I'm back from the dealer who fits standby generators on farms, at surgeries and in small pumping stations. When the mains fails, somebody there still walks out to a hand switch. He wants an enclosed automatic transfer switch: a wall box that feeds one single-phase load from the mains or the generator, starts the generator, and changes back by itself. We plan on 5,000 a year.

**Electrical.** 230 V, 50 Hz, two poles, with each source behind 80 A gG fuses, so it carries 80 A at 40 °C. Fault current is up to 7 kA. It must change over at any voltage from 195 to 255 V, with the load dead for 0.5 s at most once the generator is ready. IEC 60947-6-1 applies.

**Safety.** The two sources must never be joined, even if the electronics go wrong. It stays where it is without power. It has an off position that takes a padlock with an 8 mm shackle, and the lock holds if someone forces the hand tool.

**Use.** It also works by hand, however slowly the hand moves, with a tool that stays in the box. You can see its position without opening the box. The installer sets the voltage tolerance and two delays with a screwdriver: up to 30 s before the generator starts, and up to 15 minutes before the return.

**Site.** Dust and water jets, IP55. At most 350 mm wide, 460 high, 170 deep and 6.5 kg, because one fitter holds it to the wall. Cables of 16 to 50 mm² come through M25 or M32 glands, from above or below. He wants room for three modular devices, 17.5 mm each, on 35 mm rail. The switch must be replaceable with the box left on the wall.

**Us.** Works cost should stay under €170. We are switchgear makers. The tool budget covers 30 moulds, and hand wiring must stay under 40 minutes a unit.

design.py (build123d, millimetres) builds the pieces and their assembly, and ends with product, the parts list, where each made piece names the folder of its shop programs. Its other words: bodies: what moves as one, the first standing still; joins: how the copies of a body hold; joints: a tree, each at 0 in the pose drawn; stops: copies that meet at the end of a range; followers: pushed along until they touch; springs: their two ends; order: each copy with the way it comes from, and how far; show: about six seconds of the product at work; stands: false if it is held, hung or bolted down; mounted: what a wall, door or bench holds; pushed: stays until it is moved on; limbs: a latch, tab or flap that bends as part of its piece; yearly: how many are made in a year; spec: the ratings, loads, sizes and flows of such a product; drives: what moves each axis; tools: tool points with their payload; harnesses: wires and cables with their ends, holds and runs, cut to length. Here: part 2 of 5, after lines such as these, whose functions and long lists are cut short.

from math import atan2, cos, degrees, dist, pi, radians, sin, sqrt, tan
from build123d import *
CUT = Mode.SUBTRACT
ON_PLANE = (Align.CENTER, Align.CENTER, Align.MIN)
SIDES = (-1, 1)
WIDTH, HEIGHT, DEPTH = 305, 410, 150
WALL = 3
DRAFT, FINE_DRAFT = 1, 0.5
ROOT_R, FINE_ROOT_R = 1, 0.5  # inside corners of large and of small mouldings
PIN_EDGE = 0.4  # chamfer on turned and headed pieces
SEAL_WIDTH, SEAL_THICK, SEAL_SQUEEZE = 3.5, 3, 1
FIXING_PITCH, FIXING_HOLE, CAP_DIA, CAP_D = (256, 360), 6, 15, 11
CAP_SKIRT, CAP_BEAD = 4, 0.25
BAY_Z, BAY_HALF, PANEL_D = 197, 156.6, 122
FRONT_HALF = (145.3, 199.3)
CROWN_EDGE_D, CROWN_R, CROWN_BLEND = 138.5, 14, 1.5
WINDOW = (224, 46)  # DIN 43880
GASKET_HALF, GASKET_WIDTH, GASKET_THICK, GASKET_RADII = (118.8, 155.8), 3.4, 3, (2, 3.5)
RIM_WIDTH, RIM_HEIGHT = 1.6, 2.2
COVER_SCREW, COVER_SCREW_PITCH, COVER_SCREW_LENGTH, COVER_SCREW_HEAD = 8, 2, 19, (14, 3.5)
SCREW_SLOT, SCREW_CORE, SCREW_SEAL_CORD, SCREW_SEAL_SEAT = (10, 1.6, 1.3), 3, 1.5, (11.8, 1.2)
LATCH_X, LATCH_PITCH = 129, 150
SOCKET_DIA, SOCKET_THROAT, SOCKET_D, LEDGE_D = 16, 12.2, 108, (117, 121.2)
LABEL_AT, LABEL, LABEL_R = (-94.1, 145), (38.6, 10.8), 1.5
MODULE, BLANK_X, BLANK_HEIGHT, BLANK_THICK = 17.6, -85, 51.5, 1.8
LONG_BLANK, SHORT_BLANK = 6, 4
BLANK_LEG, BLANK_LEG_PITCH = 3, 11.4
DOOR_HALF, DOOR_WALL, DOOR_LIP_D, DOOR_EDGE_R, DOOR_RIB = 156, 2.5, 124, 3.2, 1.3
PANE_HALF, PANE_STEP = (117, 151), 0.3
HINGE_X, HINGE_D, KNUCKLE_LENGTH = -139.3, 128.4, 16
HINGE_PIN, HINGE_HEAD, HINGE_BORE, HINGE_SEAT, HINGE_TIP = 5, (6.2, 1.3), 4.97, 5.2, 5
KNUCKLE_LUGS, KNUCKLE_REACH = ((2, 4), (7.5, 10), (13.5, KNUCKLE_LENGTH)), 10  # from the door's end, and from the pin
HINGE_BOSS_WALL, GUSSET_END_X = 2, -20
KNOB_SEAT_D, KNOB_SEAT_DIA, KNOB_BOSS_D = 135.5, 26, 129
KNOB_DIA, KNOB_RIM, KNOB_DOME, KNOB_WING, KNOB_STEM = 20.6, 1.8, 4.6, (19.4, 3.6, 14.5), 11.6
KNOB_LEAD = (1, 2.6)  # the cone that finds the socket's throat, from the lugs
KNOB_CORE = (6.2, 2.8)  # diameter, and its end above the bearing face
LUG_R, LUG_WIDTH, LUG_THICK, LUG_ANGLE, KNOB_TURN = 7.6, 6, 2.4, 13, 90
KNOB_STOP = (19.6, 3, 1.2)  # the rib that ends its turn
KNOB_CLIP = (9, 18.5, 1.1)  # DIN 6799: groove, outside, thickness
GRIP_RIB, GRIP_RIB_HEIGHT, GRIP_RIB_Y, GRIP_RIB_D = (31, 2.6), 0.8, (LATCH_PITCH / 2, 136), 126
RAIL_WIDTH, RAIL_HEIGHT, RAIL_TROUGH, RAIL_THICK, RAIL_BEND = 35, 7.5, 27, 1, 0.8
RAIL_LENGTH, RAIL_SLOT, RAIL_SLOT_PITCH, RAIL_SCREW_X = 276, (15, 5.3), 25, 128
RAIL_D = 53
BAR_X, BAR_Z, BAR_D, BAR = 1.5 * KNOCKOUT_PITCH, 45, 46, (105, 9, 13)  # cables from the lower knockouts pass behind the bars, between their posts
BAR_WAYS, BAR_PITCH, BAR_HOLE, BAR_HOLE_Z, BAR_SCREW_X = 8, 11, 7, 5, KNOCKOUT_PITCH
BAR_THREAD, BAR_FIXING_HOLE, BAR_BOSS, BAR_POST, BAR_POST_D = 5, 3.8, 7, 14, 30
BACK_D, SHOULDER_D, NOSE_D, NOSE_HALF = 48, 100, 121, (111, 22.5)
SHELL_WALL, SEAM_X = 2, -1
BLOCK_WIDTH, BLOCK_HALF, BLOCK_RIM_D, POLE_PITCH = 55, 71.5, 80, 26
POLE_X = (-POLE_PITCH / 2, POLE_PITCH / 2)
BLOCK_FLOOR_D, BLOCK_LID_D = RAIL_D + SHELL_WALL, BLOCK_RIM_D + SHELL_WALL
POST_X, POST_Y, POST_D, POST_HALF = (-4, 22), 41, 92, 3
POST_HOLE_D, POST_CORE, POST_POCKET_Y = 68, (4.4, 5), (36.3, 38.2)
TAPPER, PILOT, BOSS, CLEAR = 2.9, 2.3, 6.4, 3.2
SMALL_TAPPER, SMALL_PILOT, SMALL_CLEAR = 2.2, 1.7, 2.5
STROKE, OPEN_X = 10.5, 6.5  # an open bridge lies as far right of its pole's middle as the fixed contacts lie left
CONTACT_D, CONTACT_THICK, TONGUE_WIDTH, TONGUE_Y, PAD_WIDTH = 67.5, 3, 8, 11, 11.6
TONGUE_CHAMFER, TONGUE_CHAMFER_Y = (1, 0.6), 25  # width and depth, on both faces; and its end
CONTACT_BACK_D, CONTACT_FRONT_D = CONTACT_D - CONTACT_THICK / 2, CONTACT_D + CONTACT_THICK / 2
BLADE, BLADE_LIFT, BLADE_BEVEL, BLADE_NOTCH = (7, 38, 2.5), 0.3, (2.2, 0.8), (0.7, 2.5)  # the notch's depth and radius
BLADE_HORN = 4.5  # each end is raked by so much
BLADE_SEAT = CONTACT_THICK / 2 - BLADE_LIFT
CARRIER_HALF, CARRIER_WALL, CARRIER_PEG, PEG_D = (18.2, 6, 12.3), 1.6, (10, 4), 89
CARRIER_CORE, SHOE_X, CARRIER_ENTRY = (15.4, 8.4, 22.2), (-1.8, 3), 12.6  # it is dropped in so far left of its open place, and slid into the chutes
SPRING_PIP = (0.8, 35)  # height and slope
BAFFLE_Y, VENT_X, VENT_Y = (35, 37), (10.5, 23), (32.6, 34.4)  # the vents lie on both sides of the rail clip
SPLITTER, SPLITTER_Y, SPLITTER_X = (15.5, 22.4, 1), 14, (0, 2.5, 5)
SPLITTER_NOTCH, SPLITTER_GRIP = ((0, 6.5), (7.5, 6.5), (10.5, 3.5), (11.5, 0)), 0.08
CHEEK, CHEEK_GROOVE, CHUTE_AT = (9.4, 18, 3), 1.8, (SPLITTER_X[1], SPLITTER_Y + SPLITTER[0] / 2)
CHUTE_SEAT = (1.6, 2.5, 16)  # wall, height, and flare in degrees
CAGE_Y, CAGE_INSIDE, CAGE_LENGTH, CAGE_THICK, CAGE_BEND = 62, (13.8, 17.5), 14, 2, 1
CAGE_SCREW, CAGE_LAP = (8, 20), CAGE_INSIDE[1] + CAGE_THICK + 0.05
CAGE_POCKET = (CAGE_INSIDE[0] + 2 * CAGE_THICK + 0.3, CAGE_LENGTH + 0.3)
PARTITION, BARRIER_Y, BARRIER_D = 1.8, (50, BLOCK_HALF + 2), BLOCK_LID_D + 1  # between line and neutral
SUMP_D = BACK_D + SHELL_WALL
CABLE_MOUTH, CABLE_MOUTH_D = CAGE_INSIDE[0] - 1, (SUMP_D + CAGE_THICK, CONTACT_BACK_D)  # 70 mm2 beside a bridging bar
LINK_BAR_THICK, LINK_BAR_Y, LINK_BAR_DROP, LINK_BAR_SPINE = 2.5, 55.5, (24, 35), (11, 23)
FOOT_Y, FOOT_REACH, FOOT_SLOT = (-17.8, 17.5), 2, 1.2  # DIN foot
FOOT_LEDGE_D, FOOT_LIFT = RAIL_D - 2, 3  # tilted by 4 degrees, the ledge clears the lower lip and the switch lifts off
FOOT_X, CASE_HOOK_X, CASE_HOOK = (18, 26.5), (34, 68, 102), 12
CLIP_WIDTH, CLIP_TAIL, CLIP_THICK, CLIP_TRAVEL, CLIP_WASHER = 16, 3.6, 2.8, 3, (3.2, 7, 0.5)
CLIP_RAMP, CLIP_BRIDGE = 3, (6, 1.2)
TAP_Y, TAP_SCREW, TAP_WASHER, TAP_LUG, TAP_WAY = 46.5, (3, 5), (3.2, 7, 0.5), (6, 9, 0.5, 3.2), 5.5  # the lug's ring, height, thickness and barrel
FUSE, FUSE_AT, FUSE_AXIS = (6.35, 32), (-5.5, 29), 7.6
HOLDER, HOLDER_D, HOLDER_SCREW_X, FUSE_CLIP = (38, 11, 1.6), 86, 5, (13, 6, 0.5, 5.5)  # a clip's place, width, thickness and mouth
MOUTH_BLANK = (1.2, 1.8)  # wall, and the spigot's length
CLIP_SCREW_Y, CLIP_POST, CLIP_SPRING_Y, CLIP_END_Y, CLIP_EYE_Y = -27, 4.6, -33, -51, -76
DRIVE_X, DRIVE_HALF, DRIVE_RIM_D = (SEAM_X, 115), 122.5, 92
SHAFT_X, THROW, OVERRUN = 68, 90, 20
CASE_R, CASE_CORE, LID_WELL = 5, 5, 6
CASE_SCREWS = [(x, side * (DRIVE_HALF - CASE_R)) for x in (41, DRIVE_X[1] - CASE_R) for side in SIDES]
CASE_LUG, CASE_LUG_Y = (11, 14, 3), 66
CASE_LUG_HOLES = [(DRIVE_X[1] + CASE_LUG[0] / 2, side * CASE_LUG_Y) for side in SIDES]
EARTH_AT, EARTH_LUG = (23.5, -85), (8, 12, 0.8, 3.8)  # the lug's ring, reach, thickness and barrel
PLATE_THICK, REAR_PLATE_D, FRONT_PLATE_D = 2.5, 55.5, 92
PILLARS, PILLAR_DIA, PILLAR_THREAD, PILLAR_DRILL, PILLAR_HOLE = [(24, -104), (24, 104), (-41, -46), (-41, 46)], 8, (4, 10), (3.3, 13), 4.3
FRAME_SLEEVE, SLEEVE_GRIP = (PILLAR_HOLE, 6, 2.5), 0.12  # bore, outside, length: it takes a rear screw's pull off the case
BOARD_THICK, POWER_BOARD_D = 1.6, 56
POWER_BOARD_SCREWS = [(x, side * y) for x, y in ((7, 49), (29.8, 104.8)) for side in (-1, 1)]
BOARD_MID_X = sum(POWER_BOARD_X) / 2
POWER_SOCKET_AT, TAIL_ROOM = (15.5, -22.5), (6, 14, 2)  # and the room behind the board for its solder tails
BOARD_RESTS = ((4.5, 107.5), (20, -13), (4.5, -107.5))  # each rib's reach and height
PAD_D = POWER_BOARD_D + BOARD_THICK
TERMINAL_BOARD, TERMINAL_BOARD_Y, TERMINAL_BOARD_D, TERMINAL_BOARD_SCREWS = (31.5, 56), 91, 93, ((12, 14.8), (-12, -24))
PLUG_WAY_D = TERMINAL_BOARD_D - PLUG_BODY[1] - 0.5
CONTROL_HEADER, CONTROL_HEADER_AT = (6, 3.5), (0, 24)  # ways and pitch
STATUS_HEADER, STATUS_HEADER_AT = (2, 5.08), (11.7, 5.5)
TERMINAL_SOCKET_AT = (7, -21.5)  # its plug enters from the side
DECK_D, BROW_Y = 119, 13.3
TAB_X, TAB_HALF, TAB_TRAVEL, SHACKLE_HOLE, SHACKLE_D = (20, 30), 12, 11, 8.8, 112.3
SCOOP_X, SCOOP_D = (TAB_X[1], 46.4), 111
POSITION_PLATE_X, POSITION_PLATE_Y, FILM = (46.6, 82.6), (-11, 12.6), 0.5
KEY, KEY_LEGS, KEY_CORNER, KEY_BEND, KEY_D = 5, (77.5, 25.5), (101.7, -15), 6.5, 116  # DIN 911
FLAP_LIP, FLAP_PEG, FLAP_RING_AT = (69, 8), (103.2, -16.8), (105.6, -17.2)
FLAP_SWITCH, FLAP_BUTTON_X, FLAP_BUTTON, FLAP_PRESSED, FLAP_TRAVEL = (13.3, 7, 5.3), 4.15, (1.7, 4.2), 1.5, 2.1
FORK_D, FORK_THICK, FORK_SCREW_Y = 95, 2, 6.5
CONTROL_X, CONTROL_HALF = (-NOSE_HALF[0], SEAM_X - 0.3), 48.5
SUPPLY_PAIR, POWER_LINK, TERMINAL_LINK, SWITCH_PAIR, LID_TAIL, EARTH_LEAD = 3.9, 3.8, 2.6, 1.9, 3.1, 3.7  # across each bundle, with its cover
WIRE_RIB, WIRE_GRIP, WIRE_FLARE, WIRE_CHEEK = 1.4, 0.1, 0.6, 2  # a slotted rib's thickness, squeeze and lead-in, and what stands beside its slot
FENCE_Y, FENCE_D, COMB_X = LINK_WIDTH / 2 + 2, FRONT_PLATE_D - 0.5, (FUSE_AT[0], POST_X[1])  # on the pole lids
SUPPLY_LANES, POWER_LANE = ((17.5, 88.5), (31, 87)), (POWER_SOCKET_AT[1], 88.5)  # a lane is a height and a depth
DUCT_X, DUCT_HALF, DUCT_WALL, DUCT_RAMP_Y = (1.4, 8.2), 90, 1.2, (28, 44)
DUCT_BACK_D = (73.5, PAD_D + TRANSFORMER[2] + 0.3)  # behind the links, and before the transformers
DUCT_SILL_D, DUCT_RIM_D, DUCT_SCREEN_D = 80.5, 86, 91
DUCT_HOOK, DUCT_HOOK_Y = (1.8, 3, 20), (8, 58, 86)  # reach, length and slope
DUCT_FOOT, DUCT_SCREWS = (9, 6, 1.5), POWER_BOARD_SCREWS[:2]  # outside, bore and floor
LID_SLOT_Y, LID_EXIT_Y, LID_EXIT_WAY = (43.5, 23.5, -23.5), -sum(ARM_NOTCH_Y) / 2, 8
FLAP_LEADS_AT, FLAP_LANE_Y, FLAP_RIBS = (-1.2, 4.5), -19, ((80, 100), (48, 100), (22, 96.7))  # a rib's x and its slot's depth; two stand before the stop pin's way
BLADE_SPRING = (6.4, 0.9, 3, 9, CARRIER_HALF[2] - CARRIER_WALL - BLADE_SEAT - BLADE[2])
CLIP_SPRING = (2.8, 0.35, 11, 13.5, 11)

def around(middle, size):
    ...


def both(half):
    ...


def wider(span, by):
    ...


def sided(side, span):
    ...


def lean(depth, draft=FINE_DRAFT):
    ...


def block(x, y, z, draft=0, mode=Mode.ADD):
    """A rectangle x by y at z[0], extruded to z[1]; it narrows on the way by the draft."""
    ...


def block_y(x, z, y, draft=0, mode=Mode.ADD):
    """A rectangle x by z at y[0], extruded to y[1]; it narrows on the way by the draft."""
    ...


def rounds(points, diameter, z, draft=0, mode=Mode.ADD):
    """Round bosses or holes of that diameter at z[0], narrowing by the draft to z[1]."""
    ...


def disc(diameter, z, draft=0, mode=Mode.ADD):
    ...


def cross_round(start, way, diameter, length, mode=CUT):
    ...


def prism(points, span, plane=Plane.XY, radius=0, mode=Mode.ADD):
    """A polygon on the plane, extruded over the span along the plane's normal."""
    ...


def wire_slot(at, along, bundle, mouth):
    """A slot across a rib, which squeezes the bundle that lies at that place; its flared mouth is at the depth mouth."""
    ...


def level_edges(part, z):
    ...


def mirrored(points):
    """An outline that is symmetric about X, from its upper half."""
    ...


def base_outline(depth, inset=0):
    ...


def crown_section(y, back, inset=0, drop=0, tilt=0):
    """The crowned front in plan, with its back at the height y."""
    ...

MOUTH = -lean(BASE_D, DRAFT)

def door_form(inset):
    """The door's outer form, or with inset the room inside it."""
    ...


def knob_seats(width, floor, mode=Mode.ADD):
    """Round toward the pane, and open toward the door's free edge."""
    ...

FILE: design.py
def make_door():
    latches = [(LATCH_X, side * LATCH_PITCH / 2) for side in SIDES]
    rib_x = GASKET_HALF[0] - GASKET_WIDTH / 2
    rim_x = (GASKET_HALF[0] - 0.3, GASKET_HALF[0] + RIM_WIDTH + 0.8)
    over_rim, flank = PANEL_D + RIM_HEIGHT + 0.4, KNOB_STOP[1] / 2 + 0.05
    outer = door_form(0)
    with BuildPart() as fittings:
        # Gussets lead a push against the door's stop from the knuckles into the pane
        for side in SIDES:
            for lug in KNUCKLE_LUGS[1:]:
                block((HINGE_X, GUSSET_END_X), around(side * (DOOR_HALF - sum(lug) / 2), DOOR_RIB), (over_rim, DEPTH), -FINE_DRAFT)
        prism([(10 - rib_x, over_rim), (GUSSET_END_X + 1, over_rim), (GUSSET_END_X + 1, DEPTH)], both(HEIGHT), Plane.XZ, mode=CUT)
        for side in SIDES:
            block(around(side * rib_x, DOOR_RIB), both(DOOR_HALF), (DOOR_LIP_D, DEPTH), -FINE_DRAFT)
            for lug, end in zip(KNUCKLE_LUGS, (HINGE_X + KNUCKLE_REACH, HINGE_X + KNUCKLE_REACH, -rib_x)):
                block((-FRONT_HALF[0] - 1, end), [side * (DOOR_HALF - y) for y in lug], (PANEL_D, DEPTH), -FINE_DRAFT)
        knob_seats(KNOB_SEAT_DIA + 4, KNOB_SEAT_D - DOOR_WALL)
        rounds(latches, 2 * LUG_R + 3.4, (KNOB_BOSS_D, KNOB_SEAT_D), -DRAFT)
    with BuildPart() as room:
        add(door_form(DOOR_WALL))
        add(fittings.part, mode=CUT)
    with BuildPart() as pane:
        block(both(PANE_HALF[0]), both(PANE_HALF[1]), (DEPTH + 1, CROWN_EDGE_D), DRAFT)
        extrude(crown_section(0, PANEL_D, drop=PANE_STEP), DOOR_HALF, both=True, mode=CUT)
    with BuildPart() as grip_rib:
        with BuildSketch(Plane.YZ):
            SlotOverall(*GRIP_RIB)
        extrude(amount=GRIP_RIB_HEIGHT, both=True)
        fillet(grip_rib.edges().group_by(Axis.X)[-1], 1.1)
    with BuildPart() as door:
        add(outer)
        add([room.part, pane.part], mode=CUT)
        # The edge bears on the gasket and steps over the rims; the latch side stops on the panel
        block((-WIDTH, rim_x[1]), both(HEIGHT), (PANEL_D, DOOR_LIP_D), mode=CUT)
        block((-WIDTH, -rim_x[0]), both(HEIGHT), (PANEL_D, over_rim), mode=CUT)
        prism([(rim_x[0], PANEL_D), (rim_x[0], over_rim), (rim_x[1], over_rim), (FRONT_HALF[0] - DOOR_WALL - 1, PANEL_D)], both(HEIGHT), Plane.XZ, mode=CUT)
        heel = [(HINGE_X - 8, HINGE_D + 0.2), (HINGE_X - 1, HINGE_D - 6.8), (HINGE_X - 8, HINGE_D - 6.8)]
        prism(heel, both(HEIGHT), Plane.XZ, mode=CUT)
        for side in SIDES:
            with Locations(Plane((HINGE_X, 0, HINGE_D), z_dir=(0, side, 0))):
                disc(HINGE_BORE, (DOOR_HALF - KNUCKLE_LENGTH - 1, DOOR_HALF + 1), mode=CUT)
        # Knob seats, with a keyway for the lugs and two quadrants for the stop rib
        knob_seats(KNOB_SEAT_DIA, KNOB_SEAT_D, CUT)
        with BuildSketch(Plane.XY.offset(KNOB_BOSS_D)):
            with Locations(*latches):
                Circle(KNOB_STEM / 2 + 0.15)
                Rectangle(2 * LUG_R + 0.3, LUG_WIDTH + 0.4, rotation=LUG_ANGLE)
        extrude(amount=KNOB_SEAT_D - KNOB_BOSS_D, mode=CUT)
        with BuildSketch() as quadrants:
            with PolarLocations(0, 2):
                with Locations((-flank, flank)):
                    Rectangle(KNOB_DIA, KNOB_DIA, align=(Align.MIN, Align.MAX))
            Circle(KNOB_STOP[0] / 2 + 0.35, mode=Mode.INTERSECT)
        for centre in latches:
            extrude(Pos(*centre, KNOB_SEAT_D) * quadrants.sketch, -KNOB_STOP[2] - 0.2, mode=CUT)
        # Grip ribs on the free edge
        with Locations(*[(FRONT_HALF[0], side * y, GRIP_RIB_D) for side in SIDES for y in GRIP_RIB_Y]):
            add(grip_rib.part)
    return door.part


HINGE_LENGTH = KNUCKLE_LENGTH + 0.3 + BAY_HALF - DOOR_HALF + HINGE_TIP


def make_hinge_pin():
    """Z = 0 is the tip, which turns in the cover; the door's three lugs hold it square, the last by a knurl."""
    # The knurl is drawn smooth
    with BuildPart() as pin:
        disc(HINGE_PIN, (0, HINGE_LENGTH))
        chamfer(pin.edges().group_by(Axis.Z)[0], PIN_EDGE)
        disc(HINGE_HEAD[0], (HINGE_LENGTH, HINGE_LENGTH + HINGE_HEAD[1]))
        chamfer(pin.edges().group_by(Axis.Z)[-1], PIN_EDGE)
    return pin.part


def make_latch_knob():
    """Z = 0 is the face that bears on the door."""
    lug_face = LEDGE_D[0] - KNOB_SEAT_D
    end = lug_face - LUG_THICK
    groove = KNOB_BOSS_D - KNOB_SEAT_D - 0.1
    length, thick, height = KNOB_WING
    with BuildPart() as wing:
        with BuildSketch(Plane.YZ) as outline:
            with BuildLine():
                sides = Polyline((0.2 - length / 2, height - 1.8), (-length / 2, 1), (length / 2, 1), (length / 2 - 0.2, height - 1.8))
                ThreePointArc(sides @ 1, (0, height), sides @ 0)
            make_face()
            fillet(outline.vertices().group_by(Axis.Y)[-1], 1.3)
        extrude(amount=thick / 2, both=True)
        draft(wing.faces().filter_by(Axis.X), Plane.XY, DRAFT)
        fillet([edge for edge in wing.edges() if abs(edge.center().X) > 1 and edge.center().Z > KNOB_RIM], ROOT_R)
    with BuildPart() as core:
        disc(KNOB_CORE[0], (end, KNOB_CORE[1]), FINE_DRAFT)
        fillet(level_edges(core, KNOB_CORE[1]), ROOT_R)
    with BuildPart() as knob:
        disc(2 * LUG_R, (end, lug_face))
        ramped = [(-LUG_WIDTH / 2, end), (LUG_WIDTH / 2, end), (LUG_WIDTH / 2, lug_face - 1), (0.8, lug_face), (-0.8, lug_face), (-LUG_WIDTH / 2, lug_face - 1)]
        prism(ramped, both(KNOB_DIA), Plane.YZ.rotated((0, 0, LUG_ANGLE)), mode=Mode.INTERSECT)
        disc(KNOB_CLIP[0], (end, 0))
        disc(KNOB_STEM, (groove, 0))
        disc(KNOB_STEM, (lug_face + KNOB_LEAD[1], groove - KNOB_CLIP[2] - 0.05))
        with Locations((0, 0, lug_face + KNOB_LEAD[0])):
            Cone(KNOB_CLIP[0] / 2, KNOB_STEM / 2, KNOB_LEAD[1] - KNOB_LEAD[0], align=ON_PLANE)
        with BuildSketch(Plane.XZ):
            with BuildLine():
                rim = Polyline((0, KNOB_DOME), (0, 0), (KNOB_DIA / 2, 0), (KNOB_DIA / 2 - lean(KNOB_RIM, DRAFT), KNOB_RIM))
                TangentArc(rim @ 0, rim @ 1, tangent=(1, 0))
            make_face()
        revolve(axis=Axis.Z)
        add(wing.part)
        block(around(0, KNOB_STOP[0]), around(0, KNOB_STOP[1]), (0, -KNOB_STOP[2]))
        add(core.part, mode=CUT)
    return knob.part


def make_cover_screw():
    length, width, floor = SCREW_SLOT
    with BuildPart() as screw:
        disc(COVER_SCREW_HEAD[0], (0, COVER_SCREW_HEAD[1]), DRAFT)
        fillet(screw.edges().group_by(Axis.Z)[-1], 1)
        disc(COVER_SCREW, (0, -COVER_SCREW_LENGTH))
        chamfer(screw.edges().group_by(Axis.Z)[0], 0.8)
        disc(SCREW_CORE, (-COVER_SCREW_LENGTH, -1), FINE_DRAFT, CUT)
        block(around(0, length), around(0, width), (COVER_SCREW_HEAD[1], floor), DRAFT, CUT)
        fillet([level_edges(screw, 0).sort_by(SortBy.LENGTH)[0], *level_edges(screw, -1), *level_edges(screw, floor)], FINE_ROOT_R)
    return screw.part


def o_ring(bore, cord):
    with BuildPart() as ring:
        Torus((bore + cord) / 2, cord / 2)
    return ring.part


def plug(diameter, length):
    """A flanged cup; Z = 0 is the flange's seat."""
    with BuildPart() as cap:
        disc(diameter, (0, -length))
        chamfer(cap.edges().group_by(Axis.Z)[0], 0.4)
        disc(diameter + 4, (0, 1.5))
        disc(diameter - 3, (-length, 0), DRAFT, CUT)
        fillet(level_edges(cap, 0).sort_by(SortBy.LENGTH)[0], ROOT_R)
    return cap.part


def make_socket_cap():
    return plug(SOCKET_DIA, 3)


def make_wall_cap():
    """A soft plug whose bead seals the collar round a wall screw."""
    with BuildPart() as cap:
        add(plug(CAP_DIA + 0.08, CAP_SKIRT))
        with Locations((0, 0, 1.5 - CAP_SKIRT)):
            Torus(CAP_DIA / 2 + CAP_BEAD - 0.8, 0.8)
    return cap.part


def make_base_gasket():
    with BuildPart() as gasket:
        extrude(base_outline(0, MOUTH + WALL - SEAL_WIDTH), SEAL_THICK)
        extrude(base_outline(0, MOUTH + WALL), SEAL_THICK, mode=CUT)
    return gasket.part


def make_door_gasket():
    with BuildPart() as gasket:
        with BuildSketch():
            RectangleRounded(2 * GASKET_HALF[0], 2 * GASKET_HALF[1], GASKET_RADII[0])
            RectangleRounded(*[2 * (half - GASKET_WIDTH) for half in GASKET_HALF], GASKET_RADII[1], mode=CUT)
        extrude(amount=GASKET_THICK)
    return gasket.part


def blanking_strip(modules):
    """X = 0 is its left end, Z = 0 lies on the cover."""
    length, edge = modules * MODULE - 0.2, WINDOW[1] / 2 - 0.1
    middles, root = [(k + 0.5) * MODULE for k in range(modules)], (edge - 0.9, 0)
    with BuildPart() as legs:
        with BuildSketch(Plane.YZ) as hook:
            Polygon((edge, 1), (edge - 2, 1), (edge - 2, 0), root, (edge - 0.8, -WALL - 3), (edge - 0.1, -WALL - 3), (edge + 0.4, -WALL - 0.5), (edge + 0.4, -WALL), (edge, -WALL), align=None)
            fillet(hook.vertices().sort_by_distance(root)[0], FINE_ROOT_R)
        extrude(amount=BLANK_LEG, both=True)
        block(around(0, BLANK_LEG), both(BLANK_HEIGHT), (BLANK_THICK, -3 * WALL), DRAFT, Mode.INTERSECT)
        mirror(about=Plane.XZ)
    with BuildPart() as strip:
        block((0, length), around(0, BLANK_HEIGHT), (0, BLANK_THICK))
        chamfer(strip.edges().group_by(Axis.Z)[-1], 0.5)
        for k in range(1, modules):
            prism([(k * MODULE - 0.7, BLANK_THICK), (k * MODULE, BLANK_THICK - 0.8), (k * MODULE + 0.7, BLANK_THICK)], both(BLANK_HEIGHT), Plane.XZ, mode=CUT)
        for x in middles:
            prism([(x - 0.8, BLANK_HEIGHT / 2), (x, BLANK_HEIGHT / 2 - 1), (x + 0.8, BLANK_HEIGHT / 2)], (0, BLANK_THICK), mode=CUT)
        with Locations(*[(foot, 0) for x in middles for foot in around(x, BLANK_LEG_PITCH)]):
            add(legs.part)
    return strip.part


def make_long_blank():
    return blanking_strip(LONG_BLANK)


def make_short_blank():
    return blanking_strip(SHORT_BLANK)


def make_type_label():
    with BuildPart() as label:
        with BuildSketch():
            RectangleRounded(*LABEL, LABEL_R)
        extrude(amount=FILM)
    return label.part


def make_rail():
    """EN 60715 top hat; Z = 0 is its back."""
    web, t = RAIL_TROUGH / 2, RAIL_THICK
    half = [(web, 0), (web, RAIL_HEIGHT - t), (RAIL_WIDTH / 2, RAIL_HEIGHT - t), (RAIL_WIDTH / 2, RAIL_HEIGHT), (web - t, RAIL_HEIGHT), (web - t, t)]
    with BuildPart() as rail:
        with BuildSketch(Plane.YZ) as hat:
            Polygon(*half, *[(-y, z) for y, z in reversed(half)], align=None)
            for corner, radius in ((0, RAIL_BEND + t), (1, RAIL_BEND), (4, RAIL_BEND + t), (5, RAIL_BEND)):
                fillet([hat.vertices().sort_by_distance((side * half[corner][0], half[corner][1], 0))[0] for side in SIDES], radius)
        extrude(amount=RAIL_LENGTH / 2, both=True)
        with BuildSketch():
            with GridLocations(RAIL_SLOT_PITCH, 0, RAIL_LENGTH // RAIL_SLOT_PITCH, 1):
                SlotOverall(*RAIL_SLOT)
        extrude(amount=t, mode=CUT)
    return rail.part


BAR_WAY_X = [(k - (BAR_WAYS - 1) / 2) * BAR_PITCH for k in range(BAR_WAYS)]


def make_terminal_bar():
    with BuildPart() as bar:
        Box(*BAR, align=ON_PLANE)
        for x in BAR_WAY_X:
            cross_round((x, -BAR[1], BAR_HOLE_Z), (0, 1, 0), BAR_HOLE, 2 * BAR[1])
        rounds([(x, 0) for x in BAR_WAY_X], BAR_THREAD, (BAR[2], BAR_HOLE_Z), mode=CUT)
        rounds([(side * BAR_SCREW_X, 0) for side in SIDES], BAR_FIXING_HOLE, (0, BAR[2]), mode=CUT)
    return bar.part


# Pole blocks

POSTS = [(x, side * POST_Y) for x in POST_X for side in SIDES]
TONGUE_X = around(-OPEN_X, TONGUE_WIDTH)
CAGE_WALL_Y = around(CAGE_Y - CAGE_POCKET[1] / 2 - SHELL_WALL / 2, SHELL_WALL)
CLIP_D = (RAIL_D - 0.1 - CLIP_THICK, RAIL_D - 0.1)
CLIP_SEAT_Y = CLIP_SPRING_Y - CLIP_SPRING[4]
LEAD_X = 2 - OPEN_X
HOLDER_SCREWS = [(FUSE_AT[0] + side * HOLDER_SCREW_X, FUSE_AT[1]) for side in SIDES]
SPARE_MOUTH_D = (CABLE_MOUTH_D[0], CONTACT_BACK_D - LINK_BAR_THICK - 0.3)


def rail_hook(x):
    """The fixed hook over the rail's upper lip, EN 60715."""
    lip, top = RAIL_D - FOOT_SLOT, FOOT_Y[1]
    prism([(top, RAIL_D), (top + 2.6, RAIL_D), (top + 2.4, BACK_D + 1), (top - 0.5, BACK_D + 1), (top - FOOT_REACH, lip - 1), (top - FOOT_REACH, lip), (top, lip)], sorted(x), Plane.YZ)


def chute_seat(pole, side, floor, way):
    """A rim with a flared mouth, which finds an arc chute's cheek."""
    wall, height, flare = CHUTE_SEAT
    x, y, z = around(pole + CHUTE_AT[0], CHEEK[0] + 0.2), around(side * CHUTE_AT[1], CHEEK[1] + 0.2), (floor, floor + way * height)
    block(wider(x, wall), wider(y, wall), z, DRAFT)
    block(x, y, z, -flare, CUT)


def carrier_ribs(x, z):
    for side in SIDES:
        block(x, around(side * (CARRIER_HALF[1] + 1.05), 1.8), z, FINE_DRAFT)

def make_pole_shell():
    x, y = around(0, BLOCK_WIDTH), both(BLOCK_HALF)
    wall, across = (BLOCK_RIM_D, BLOCK_FLOOR_D), wider(x, -1)
    chamber_ends = (0, across[1])
    with BuildPart() as shell:
        block(x, y, (BLOCK_RIM_D, RAIL_D), FINE_DRAFT)
        block(wider(x, -SHELL_WALL), wider(y, -SHELL_WALL), wall, FINE_DRAFT, CUT)
        carrier_ribs(across, (BLOCK_FLOOR_D, BLOCK_FLOOR_D + 6))
        # The partition ends in shoes, along which the carrier's closed flanks slide
        carrier_ribs(SHOE_X, (BLOCK_FLOOR_D, BLOCK_RIM_D))
        for side in SIDES:
            # Between the cages a barrier rises through the lid and stands out of the end wall, so that no creepage path runs straight along the joint
            block(around(0, PARTITION), sided(side, BARRIER_Y), (BLOCK_RIM_D, BARRIER_D), FINE_DRAFT)
            block(around(0, PARTITION), sided(side, (BLOCK_HALF - 1, BARRIER_Y[1])), (BLOCK_RIM_D, RAIL_D), FINE_DRAFT)
            # Partition between the poles, cross walls, and ribs that guide the cages
            block(around(0, PARTITION), sided(side, (CARRIER_HALF[1] + 0.5, BLOCK_HALF - 1)), wall, -FINE_DRAFT)
            for span in (BAFFLE_Y, CAGE_WALL_Y, around(CAGE_Y, 1.6)):
                block(across, sided(side, span), wall, -FINE_DRAFT)
            for pole, post, end in zip(POLE_X, POST_X, chamber_ends):
                cage = (around(pole, CAGE_POCKET[0]), around(side * CAGE_Y, CAGE_POCKET[1]))
                block(wider(cage[0], 1.9), wider(cage[1], 1.9), (RAIL_D, BACK_D), DRAFT)
                block(*cage, (SUMP_D, BLOCK_RIM_D), -FINE_DRAFT, CUT)
                block(around(pole, CABLE_MOUTH), sided(side, (CAGE_Y, BLOCK_HALF)), CABLE_MOUTH_D, mode=CUT)
                # Seats of the fixed contact
                block(around(pole, PAD_WIDTH + 0.2), wider(sided(side, CAGE_WALL_Y), 1), (CONTACT_BACK_D, BLOCK_RIM_D), -FINE_DRAFT, CUT)
                block(around(pole - OPEN_X, TONGUE_WIDTH + 0.2), wider(sided(side, BAFFLE_Y), 0.4), (CONTACT_BACK_D, BLOCK_RIM_D), -FINE_DRAFT, CUT)
                # Seat and vent of the arc chute, and the screw post in the corner behind it
                chute_seat(pole, side, BLOCK_FLOOR_D, 1)
                block(sided(pole / POLE_X[1], VENT_X), sided(side, VENT_Y), (RAIL_D, BLOCK_FLOOR_D), -DRAFT, CUT)
                block((post - POST_HALF, end), sided(side, (BAFFLE_Y[1] - 1, POST_Y + POST_HALF)), wall, -FINE_DRAFT)
                core = around(post + 0.6, POST_CORE[0])
                block(core, around(side * (POST_Y - 1.2), POST_CORE[1]), (RAIL_D, POST_HOLE_D - SHELL_WALL), DRAFT, CUT)
                block(core, sided(side, POST_POCKET_Y), (BLOCK_RIM_D, POST_HOLE_D + 1), FINE_DRAFT, CUT)
        rounds(POSTS, PILOT + 0.2, (BLOCK_RIM_D, POST_HOLE_D), FINE_DRAFT, CUT)
        # Foot, with the post and spring seat of the clip, and its guides, which screen it from the vents
        for side in SIDES:
            rail_hook(sided(side, FOOT_X))
            block(sided(side, (CLIP_WIDTH / 2 + 0.2, FOOT_X[1])), (FOOT_Y[0] - 2, FOOT_Y[0]), (RAIL_D, FOOT_LEDGE_D), DRAFT)
            for start, depth in ((FOOT_Y[0] - 1, FOOT_LEDGE_D), (FOOT_Y[0] - FOOT_LIFT, CLIP_D[0])):
                block(around(side * (CLIP_WIDTH / 2 + 1), 1.6), (start, CLIP_END_Y + 1), (RAIL_D, depth), DRAFT)
        rounds([(0, CLIP_SCREW_Y)], CLIP_POST, (RAIL_D, CLIP_D[0] - 0.1), FINE_DRAFT)
        rounds([(0, CLIP_SCREW_Y)], CLIP_POST, (BLOCK_FLOOR_D + 7, BLOCK_FLOOR_D), -DRAFT)
        rounds([(0, CLIP_SCREW_Y)], SMALL_PILOT + 0.1, (BACK_D, BLOCK_FLOOR_D + 5), FINE_DRAFT, CUT)
        block(both(1.4), (CLIP_SEAT_Y - 1.6, CLIP_SEAT_Y), (RAIL_D, CLIP_D[0]))
    return shell.part


def make_pole_lid():
    x = around(0, BLOCK_WIDTH)
    hood = (CONTROL_HALF + 2, BLOCK_HALF)
    screw_top = CONTACT_FRONT_D + CAGE_SCREW[1]
    screws = [(pole, side * CAGE_Y) for pole in POLE_X for side in SIDES]
    with BuildPart() as lid:
        block(x, both(BLOCK_HALF), (BLOCK_RIM_D, BLOCK_LID_D))
        for side in SIDES:
            for pole in POLE_X:
                block(around(pole, CAGE_POCKET[0] + 4.6), sided(side, (hood[0] + 2, hood[1])), (BLOCK_LID_D, SHOULDER_D), FINE_DRAFT)
                block(around(pole, CAGE_POCKET[0] + 0.5), around(side * CAGE_Y, CAGE_POCKET[1] + 0.5), (BLOCK_RIM_D, SHOULDER_D - SHELL_WALL), FINE_DRAFT, CUT)
                # Tongues that hold the fixed contact on its seats
                block(around(pole, PAD_WIDTH), wider(sided(side, CAGE_WALL_Y), -0.3), (BLOCK_RIM_D, CONTACT_FRONT_D), FINE_DRAFT)
                block(around(pole - OPEN_X, TONGUE_WIDTH), sided(side, BAFFLE_Y), (BLOCK_RIM_D, CONTACT_FRONT_D), FINE_DRAFT)
                chute_seat(pole, side, BLOCK_RIM_D, -1)
            # Slot for the shell's barrier
            block(around(0, PARTITION + 0.4), wider(sided(side, BARRIER_Y), 0.3), (BLOCK_RIM_D, BLOCK_LID_D), -DRAFT, CUT)
        for span in zip(wider(x, -SHELL_WALL - 1), wider(SHOE_X, 0.6)):
            carrier_ribs(span, (BLOCK_RIM_D, BLOCK_RIM_D - 6))
        # Key ways that keep the terminal screws captive
        rounds(screws, 9, (SHOULDER_D - SHELL_WALL, screw_top + 0.3), DRAFT)
        rounds(screws, 5.5, (screw_top, SHOULDER_D), -DRAFT, CUT)
        rounds(POSTS, BOSS + 0.6, (BLOCK_LID_D, POST_D), DRAFT)
        # Fences keep the wires off the links; slotted ribs hold the supply pairs above them, and the power link below
        rib = (BLOCK_LID_D, FENCE_D)
        for side in SIDES:
            block(wider(x, -SHELL_WALL), around(side * FENCE_Y, WIRE_RIB), rib, FINE_DRAFT)
            block(around(COMB_X[1], WIRE_RIB), sided(side, (FENCE_Y, POST_Y)), rib, FINE_DRAFT)
        block(around(COMB_X[0], WIRE_RIB), (FENCE_Y, SUPPLY_LANES[0][0] + SUPPLY_PAIR / 2 + WIRE_CHEEK), rib, FINE_DRAFT)
        for comb in COMB_X:
            wire_slot((comb, *SUPPLY_LANES[0]), Axis.X, SUPPLY_PAIR, FENCE_D)
        for lane, bundle in ((SUPPLY_LANES[1], SUPPLY_PAIR), (POWER_LANE, POWER_LINK)):
            wire_slot((COMB_X[1], *lane), Axis.X, bundle, FENCE_D)
        rounds(POSTS, CLEAR, (POST_D, BLOCK_RIM_D), -FINE_DRAFT, CUT)
        rounds([(pole + LEAD_X, POST_Y) for pole in POLE_X], TAP_WAY, (BLOCK_RIM_D, BLOCK_LID_D), mode=CUT)
        rounds(HOLDER_SCREWS, 5, (HOLDER_D, BLOCK_LID_D), -DRAFT)
        rounds(HOLDER_SCREWS, SMALL_PILOT + 0.1, (HOLDER_D, BLOCK_RIM_D + 1), FINE_DRAFT, CUT)
        with BuildSketch(Plane.XY.offset(BLOCK_RIM_D)):
            with Locations((OPEN_X - STROKE / 2, 0)):
                SlotOverall(STROKE + CARRIER_PEG[0] + 0.4, CARRIER_PEG[1] + 0.4)
        extrude(amount=SHELL_WALL, mode=CUT)
    return lid.part


def blade_notches(middle):
    depth, radius = BLADE_NOTCH
    return [(x, 0) for x in around(middle, BLADE[0] + 2 * (radius - depth))]


def make_contact_carrier():
    """Its origin is its middle, in the plane of the fixed contacts."""
    length, height, depth = CARRIER_HALF
    roof = depth - CARRIER_WALL
    with BuildPart() as carrier:
        block_y(both(length), both(depth), (0, height), FINE_DRAFT)
        for side in SIDES:
            for pole in POLE_X:
                block_y(around(pole, BLADE[0] + 0.3), sided(side, (BLADE_SEAT, roof)), (0, height), -FINE_DRAFT, CUT)
        mirror(about=Plane.XZ)
        # Between the poles it is cored from behind, so that its flanks keep the arc chambers apart
        block(around(0, CARRIER_CORE[0]), around(0, CARRIER_CORE[1]), (-depth, CARRIER_CORE[2] - depth), FINE_DRAFT, CUT)
        # Keys for each blade's notches, and a low ramped pip that its spring is slid over
        for side in SIDES:
            for pole in POLE_X:
                with BuildSketch(Plane.XY.offset(side * (BLADE_SEAT - 0.2))):
                    with Locations(*blade_notches(pole)):
                        Circle(BLADE_NOTCH[1] - 0.15)
                    with Locations((pole, 0)):
                        Rectangle(BLADE[0] + 1, 2 * height, mode=Mode.INTERSECT)
                extrude(amount=side * (BLADE[2] + 0.7))
                rounds([(pole, 0)], BLADE_SPRING[0] - 2 * BLADE_SPRING[1] - 0.3, sided(side, (roof + 0.2, roof - SPRING_PIP[0])), SPRING_PIP[1])
        with BuildSketch(Plane.XY.offset(depth - 0.2)):
            SlotOverall(*CARRIER_PEG)
        extrude(amount=PEG_D - CONTACT_D - depth + 0.2)
        chamfer(carrier.edges().group_by(Axis.Z)[-1], 0.6)
    return carrier.part


def make_bridge_blade():
    """Z = 0 is the contact face; the bevelled edge runs onto the fixed contacts.
    The arc runs from that edge up the raked end to the horn, which lies beyond the last splitter."""
    width, length, thick = BLADE
    with BuildPart() as blade:
        prism(mirrored([(width / 2, length / 2 + BLADE_HORN), (-width / 2, length / 2)]), (0, thick), radius=1.3)
        rounds(blade_notches(0), 2 * BLADE_NOTCH[1], (0, thick), mode=CUT)
        prism([(-width / 2, 0), (BLADE_BEVEL[0] - width / 2, 0), (-width / 2, BLADE_BEVEL[1])], both(length), Plane.XZ, mode=CUT)
    return blade.part


def make_fixed_contact():
    """X = 0 is the pole's middle, Y = 0 the rail's. Its crank lies between the shell's cross walls, and its tongue's edge is the arc's runner."""
    pad, shoulder, end = PAD_WIDTH / 2, BAFFLE_Y[1] + 0.4, CAGE_Y + CAGE_LENGTH / 2
    neck = CAGE_WALL_Y[0] - 0.4
    outline = [(TONGUE_X[0], TONGUE_Y), (TONGUE_X[1], TONGUE_Y), (TONGUE_X[1], shoulder), (pad, shoulder + pad - TONGUE_X[1]), (pad, end), (-pad, end), (-pad, neck), (TONGUE_X[0], neck + pad + TONGUE_X[0])]
    with BuildPart() as contact:
        prism(outline, around(0, CONTACT_THICK), radius=CONTACT_THICK / 2)
        rounds([(LEAD_X, TAP_Y)], TAP_SCREW[0], around(0, CONTACT_THICK), mode=CUT)
        # Lead-in for the blades
        for side in SIDES:
            edge, face = TONGUE_X[1], side * CONTACT_THICK / 2
            prism([(edge, face), (edge - TONGUE_CHAMFER[0], face), (edge, face - side * TONGUE_CHAMFER[1])], (-TONGUE_CHAMFER_Y, 0), Plane.XZ, mode=CUT)
    return contact.part


def make_terminal_blank():
    """Shuts a mouth whose cage holds only a bridging bar; Z = 0 lies on the shell, and the bar toward +Y."""
    (wall, length), x, y = MOUTH_BLANK, around(0, CABLE_MOUTH - 0.1), around(0, SPARE_MOUTH_D[1] - SPARE_MOUTH_D[0] - 0.1)
    with BuildPart() as blank:
        block(wider(x, wall), (y[0] - wall, y[1]), (0, wall), DRAFT)
        block(x, y, (0, -length), FINE_DRAFT)
        block(wider(x, -wall), wider(y, -wall), (-length, 0), DRAFT, CUT)
        fillet(blank.faces().sort_by_distance((0, 0, 0))[0].edges(), FINE_ROOT_R)
    return blank.part


def make_arc_splitter():
    """X = 0 is the end of its legs, between which the blades' ends pass."""
    length, depth, thick = SPLITTER
    with BuildPart() as splitter:
        prism(mirrored([(length, depth / 2), (0, depth / 2), *SPLITTER_NOTCH]), around(0, thick), radius=0.5)
    return splitter.part


def make_chute_cheek():
    """Two are pressed onto the splitters of a break, and make them one pack; Z = 0 is the grooves' floor."""
    with BuildPart() as cheek:
        block(around(0, CHEEK[0]), around(0, CHEEK[1]), (CHEEK_GROOVE - CHEEK[2], CHEEK_GROOVE), DRAFT)
        for x in SPLITTER_X:
            block(around(x - CHUTE_AT[0], SPLITTER[2] - SPLITTER_GRIP), around(0, SPLITTER[0] - SPLITTER_GRIP), (0, CHEEK_GROOVE), mode=CUT)
        chamfer([edge for mouth in cheek.faces().sort_by(Axis.Z)[-1].inner_wires() for edge in mouth.edges()], 0.3)
    return cheek.part


def make_terminal_cage():
    """A strip folded into a loop whose ends lap under the screw; Z = 0 is the face that lifts the cable."""
    half, high, lap, t = CAGE_INSIDE[0] / 2, CAGE_INSIDE[1], CAGE_LAP, CAGE_THICK
    inside = [(CAGE_BEND - half, high), (half, high), (half, 0), (-half, 0), (-half, lap), (half - CAGE_BEND, lap)]
    outside = [(half - CAGE_BEND, lap + t), (-half - t, lap + t), (-half - t, -t), (half + t, -t), (half + t, high + t), (CAGE_BEND - half, high + t)]
    with BuildPart() as cage:
        extrude(bent_strip(Plane.XZ, inside, outside, CAGE_BEND, t), CAGE_LENGTH / 2, both=True)
        disc(CAGE_SCREW[0], (high, lap + t), mode=CUT)
    return cage.part


def bent_strip(plane, inside, outside, radius, thick):
    """The edge view of a bent strip, from the corners of its inner and its outer face."""
    with BuildSketch(plane) as strip:
        with BuildLine():
            FilletPolyline(*inside, radius=radius)
            FilletPolyline(*outside, radius=radius + thick)
            Line(inside[-1], outside[0])
            Line(outside[-1], inside[0])
        make_face()
    return strip.sketch


def bridging_bar(drop):
    """Two tongues a block apart on a spine that is bent forward; the origin is the left tongue's tip, on the face that meets the contact."""
    t, half = LINK_BAR_THICK, PAD_WIDTH / 2
    inside = [(0, 0), (-drop, 0), (-drop, LINK_BAR_SPINE[1])]
    outside = [(-drop - t, LINK_BAR_SPINE[1]), (-drop - t, -t), (0, -t)]
    with BuildPart() as bar:
        extrude(bent_strip(Plane.YZ.offset(-half), inside, outside, t, t), BLOCK_WIDTH + PAD_WIDTH, dir=(1, 0, 0))
        prism([(half, -3 * t), (BLOCK_WIDTH - half, -3 * t), (BLOCK_WIDTH - half, LINK_BAR_SPINE[0]), (half, LINK_BAR_SPINE[0])], (0, drop + t), Plane.XZ, t, CUT)
        fillet(bar.edges().filter_by(Axis.Z).group_by(Axis.Y)[-1] + bar.edges().filter_by(Axis.Y).group_by(Axis.Z)[-1], t / 2)
    return bar.part


def make_line_bridging_bar():
    return bridging_bar(LINK_BAR_DROP[0])


def make_neutral_bridging_bar():
    return bridging_bar(LINK_BAR_DROP[1])


def make_rail_clip():
    """Y = 0 is the rail's middle, Z = 0 the clip's back."""
    tip, lip = FOOT_REACH - RAIL_WIDTH / 2, RAIL_D - FOOT_SLOT - CLIP_D[0]
    end, ramp = CLIP_END_Y + CLIP_TRAVEL - 1.5, (tip - CLIP_RAMP, lip - 0.3 - CLIP_RAMP)
    with BuildPart() as clip:
        prism([(end, 0), (ramp[0] - 1.7, 0), (ramp[0] - 1.5, ramp[1]), ramp, (tip, lip - 0.3), (tip, lip), (-RAIL_WIDTH / 2, lip), (-RAIL_WIDTH / 2, CLIP_THICK), (end, CLIP_THICK)], around(0, CLIP_WIDTH), Plane.YZ)
        with BuildSketch():
            with Locations((0, (end + CLIP_EYE_Y) / 2)):
                Rectangle(CLIP_TAIL, end - CLIP_EYE_Y)
            with Locations((0, CLIP_EYE_Y)):
                RectangleRounded(11, 7, 1.5)
                Rectangle(6.5, 2.4, mode=CUT)
        extrude(amount=CLIP_THICK)
        # The slot's ends stop it on its post, latched and drawn
        with BuildSketch():
            with Locations((0, CLIP_SCREW_Y + CLIP_TRAVEL / 2)):
                SlotOverall(CLIP_TRAVEL + CLIP_POST, CLIP_POST + 0.2, rotation=90)
        extrude(amount=CLIP_THICK, mode=CUT)
        block(around(0, CLIP_SPRING[0] + 0.3), (CLIP_SEAT_Y - 2.2, CLIP_SPRING_Y), (0, CLIP_THICK), mode=CUT)
        # A bridge shuts the spring in
        block(around(0, CLIP_BRIDGE[0]), (CLIP_SEAT_Y + 1, CLIP_SPRING_Y + 1.5), (0, -CLIP_BRIDGE[1]), DRAFT)
    return clip.part


# Drive housing


def from_shaft(points):
    return [(SHAFT_X + x, y) for x, y in points]


def from_terminal_board(points):
    return [(BOARD_MID_X - x, TERMINAL_BOARD_Y + y) for x, y in points]


def header_width(ways, pitch):
    return (ways - 1) * pitch + 5


def plug_ways():
    """Where the terminal board's two plugs pass the head wall and the left wall."""
    (x, _), (_, y) = from_terminal_board((CONTROL_HEADER_AT, STATUS_HEADER_AT))
    return (around(x, header_width(*CONTROL_HEADER) + 0.6), around(DRIVE_HALF, 6)), (around(DRIVE_X[0], 6), around(y, header_width(*STATUS_HEADER) + 0.6))


def drive_tub(depth, floor, post):
    """The case or its lid, from the rim to that depth. Posts round the screws run into the end walls, and at the right fill the round corners."""
    y = both(DRIVE_HALF)
    with BuildPart() as room:
        block(wider(DRIVE_X, -SHELL_WALL), wider(y, -SHELL_WALL), (DRIVE_RIM_D, floor), FINE_DRAFT)
        for x, end in CASE_SCREWS:
            block((x - post, DRIVE_X[1] if x > SHAFT_X else x + post), sided(end / abs(end), (abs(end) - post, DRIVE_HALF)), (DRIVE_RIM_D, floor), -FINE_DRAFT, CUT)
        fillet(room.edges() - level_edges(room, DRIVE_RIM_D), FINE_ROOT_R)
    with BuildPart() as tub:
        block(DRIVE_X, y, (DRIVE_RIM_D, depth), FINE_DRAFT)
        fillet([edge for edge in tub.edges() if edge.center().X > SHAFT_X and abs(edge.center().Y) > 1], CASE_R)
        add(room.part, mode=CUT)
    return tub.part


def make_drive_case():
    inside = wider(DRIVE_X, -1)
    seats = from_shaft(PILLARS)
    with BuildPart() as case:
        add(drive_tub(BACK_D, SUMP_D, BOSS / 2))
        block(inside, wider(FOOT_Y, 2.8), (SUMP_D, BLOCK_FLOOR_D), DRAFT)
        block(inside, (FOOT_Y[0] - FOOT_LIFT - SHELL_WALL, FOOT_Y[0]), (SUMP_D, FOOT_LEDGE_D + SHELL_WALL), DRAFT)
        block(wider(DRIVE_X, 1), wider(FOOT_Y, 0.4), (RAIL_D, BACK_D), -DRAFT, CUT)
        block(wider(DRIVE_X, 1), (FOOT_Y[0] - FOOT_LIFT, 0), (FOOT_LEDGE_D, BACK_D), -DRAFT, CUT)
        # Rail hooks, each behind a window
        for x in CASE_HOOK_X:
            rail_hook(around(x, CASE_HOOK))
            block(around(x, CASE_HOOK + 1), (FOOT_Y[1] - FOOT_REACH - 0.5, FOOT_Y[1]), (RAIL_D, BLOCK_FLOOR_D), -DRAFT, CUT)
        rounds(seats, 13, (REAR_PLATE_D, SUMP_D), -DRAFT)
        rounds(seats, 9, (REAR_PLATE_D - FRAME_SLEEVE[2], BACK_D), -DRAFT, CUT)
        rounds(seats, FRAME_SLEEVE[1] - SLEEVE_GRIP, (BACK_D, REAR_PLATE_D), mode=CUT)
        rounds(POWER_BOARD_SCREWS, BOSS, (POWER_BOARD_D, SUMP_D), -DRAFT)
        rounds(POWER_BOARD_SCREWS, PILOT, (POWER_BOARD_D, BACK_D + 1), FINE_DRAFT, CUT)
        fillet(level_edges(case, SUMP_D).filter_by(lambda edge: edge.is_closed), FINE_ROOT_R)
        # Ribs behind the power board take the push on its tabs and sockets
        for reach, y in BOARD_RESTS:
            block((inside[0], reach), around(y, WIRE_RIB), (POWER_BOARD_D, BLOCK_FLOOR_D if abs(y) < FOOT_Y[1] else SUMP_D), -FINE_DRAFT)
        block(*map(around, POWER_SOCKET_AT, TAIL_ROOM), (POWER_BOARD_D - TAIL_ROOM[2], POWER_BOARD_D), -DRAFT, CUT)
        rounds(CASE_SCREWS, PILOT + 0.1, (DRIVE_RIM_D, DRIVE_RIM_D - 11), FINE_DRAFT, CUT)
        rounds(CASE_SCREWS, CASE_CORE, (BACK_D, DRIVE_RIM_D - 13), FINE_DRAFT, CUT)
        # Ways for the links and leads, and for both plugs
        block(around(DRIVE_X[0], 6), both(POST_Y - 4), (BLOCK_LID_D - 0.2, DRIVE_RIM_D), -DRAFT, CUT)
        block(around(DRIVE_X[1], 6), around(EARTH_AT[1], EARTH_LEAD - WIRE_GRIP), (DRIVE_RIM_D - EARTH_LUG[3], DRIVE_RIM_D), -DRAFT, CUT)
        for way in plug_ways():
            block(*way, (PLUG_WAY_D, DRIVE_RIM_D), -DRAFT, CUT)
        # Lugs for fixing to a plate
        for side in SIDES:
            block((DRIVE_X[1] - 1.4, DRIVE_X[1] + 0.5), around(side * CASE_LUG_Y, CASE_LUG[1]), (BACK_D, DRIVE_RIM_D), FINE_DRAFT)
            block((DRIVE_X[1] - 1, DRIVE_X[1] + CASE_LUG[0]), around(side * CASE_LUG_Y, CASE_LUG[1]), (BACK_D, BACK_D + CASE_LUG[2]))
        rounds(CASE_LUG_HOLES, 5.2, (BACK_D, BACK_D + CASE_LUG[2]), mode=CUT)
    return case.part


DUCT_WAY_X = wider(DUCT_X, -DUCT_WALL)
DUCT_HOOKS = [side * y for side in SIDES for y in DUCT_HOOK_Y]


def duct_back(y):
    return DUCT_BACK_D[abs(y) > DUCT_RAMP_Y[0]]


def in_duct_at(y, lift=0):
    """Where a supply pair lies, against the duct's left wall."""
    return DUCT_WAY_X[0] + SUPPLY_PAIR / 2, y, duct_back(y) + DUCT_WALL + SUPPLY_PAIR / 2 + lift


def duct_line(lift=0):
    """The duct's back from end to end, seen from the side."""
    return [(y, duct_back(y) + lift) for y in sorted(side * y for side in SIDES for y in (*DUCT_RAMP_Y, DUCT_HALF))]


def hook_windows():
    """The room under each of the duct's hooks, down through its floor."""
    with BuildPart() as windows:
        for y in DUCT_HOOKS:
            block((DUCT_WAY_X[0] - 0.15, DUCT_WAY_X[0] + DUCT_HOOK[0]), around(y, DUCT_HOOK[1]), (duct_back(y) + DUCT_WALL + SUPPLY_PAIR, duct_back(y)), -FINE_DRAFT)
    return windows.part


def make_lead_duct():
    """Carries the supply pairs along the case's left wall, behind the links and past the power board's low-voltage neck."""
    back, (post, bore, floor), (reach, length, slope) = DUCT_BACK_D[0], DUCT_FOOT, DUCT_HOOK
    across, front = wider(DUCT_X, 1), DUCT_SCREEN_D + 1
    with BuildPart() as duct:
        block(DUCT_X, both(DUCT_HALF), (back, DUCT_SCREEN_D), FINE_DRAFT)
        prism([*duct_line(), (DUCT_HALF, PAD_D), (-DUCT_HALF, PAD_D)], across, Plane.YZ, mode=CUT)
        # Ways for the links, the power link and the entering pairs; there the right wall stands high, and screens the switches' leads
        for y in ((-DUCT_HALF, 0), (DUCT_RAMP_Y[1], DUCT_HALF)):
            block(across, y, (DUCT_RIM_D, front), -DRAFT, CUT)
        block(across, both(FENCE_Y), (DUCT_SILL_D, front), -DRAFT, CUT)
        block(across, around(POWER_LANE[0], 1.5 * POWER_LINK), (POWER_LANE[1] - 1.5 * POWER_LINK, front), -DRAFT, CUT)
        block((across[0], sum(DUCT_X) / 2), (0, DUCT_RAMP_Y[1] + 1), (DUCT_RIM_D, front), mode=CUT)
        block((across[0], sum(DUCT_X) / 2), (0, SUPPLY_LANES[1][0] + SUPPLY_PAIR), (DUCT_SILL_D, front), -DRAFT, CUT)
        # Hollow feet, which share two of the power board's screws
        for end in (PAD_D, DUCT_RIM_D):
            rounds(DUCT_SCREWS, post, (DUCT_BACK_D[1], end), DRAFT)
        rounds(DUCT_SCREWS, bore, (PAD_D + floor, front), -FINE_DRAFT, CUT)
        rounds(DUCT_SCREWS, CLEAR, (PAD_D, PAD_D + floor), -FINE_DRAFT, CUT)
        with BuildPart(mode=CUT):
            block(DUCT_WAY_X, both(DUCT_HALF), (back, front), -FINE_DRAFT)
            prism([*duct_line(DUCT_WALL), (DUCT_HALF, front), (-DUCT_HALF, front)], across, Plane.YZ, mode=Mode.INTERSECT)
        # Cradles press the pair under hooks, which it passes on its edge
        for y in DUCT_HOOKS:
            x, _, depth = in_duct_at(y)
            block((x, DUCT_X[1] - 0.3), around(y, WIRE_RIB), (duct_back(y), depth), FINE_DRAFT)
            cross_round((x - WIRE_GRIP, y - length / 2, depth + WIRE_GRIP), (0, 1, 0), SUPPLY_PAIR, length)
            block((DUCT_X[0] + 0.3, DUCT_WAY_X[0] + reach), around(y, length), (depth + SUPPLY_PAIR / 2, depth + SUPPLY_PAIR / 2 + DUCT_WALL), slope)
        add(hook_windows(), mode=CUT)
    return duct.part


def key_path(past=0):
    x, y = KEY_CORNER
    with BuildLine() as path:
        FilletPolyline((x - KEY_LEGS[0] - past, y), (x, y), (x, y + KEY_LEGS[1]), radius=KEY_BEND)
    return path.wire()


TAB_STOP_D = FORK_D + FORK_THICK + TAB_TRAVEL
FLAP_SWITCH_AT = (FLAP_PEG[0] - FLAP_BUTTON_X - 0.5, FLAP_PEG[1])
# Where the lid holds its harness; the flap switch's leads join the terminal board's wires in the last slot
LID_BUNDLES = (TERMINAL_LINK, TERMINAL_LINK, LID_TAIL)
LID_SLOTS = [(BOARD_MID_X - TERMINAL_SOCKET_AT[0], y, SHOULDER_D - SHELL_WALL - bundle / 2) for y, bundle in zip(LID_SLOT_Y, LID_BUNDLES)]
LID_EXIT = (SEAM_X + SHELL_WALL / 2, LID_EXIT_Y, LID_SLOTS[-1][2])
FLAP_SLOTS = [(x, FLAP_LANE_Y, depth) for x, depth in FLAP_RIBS]

def scoop_profile(wall):
    """The finger scoop beside the padlock tab, or with wall its back."""
    with BuildSketch(Plane.XZ) as profile:
        with BuildLine():
            foot, lip = (SCOOP_X[0], SCOOP_D - wall), (SCOOP_X[1] + wall / 3, DECK_D - wall)
            Polyline(lip, (foot[0], lip[1]), foot)
            TangentArc(foot, lip, tangent=(1, 0))
        make_face()
    return profile.sketch
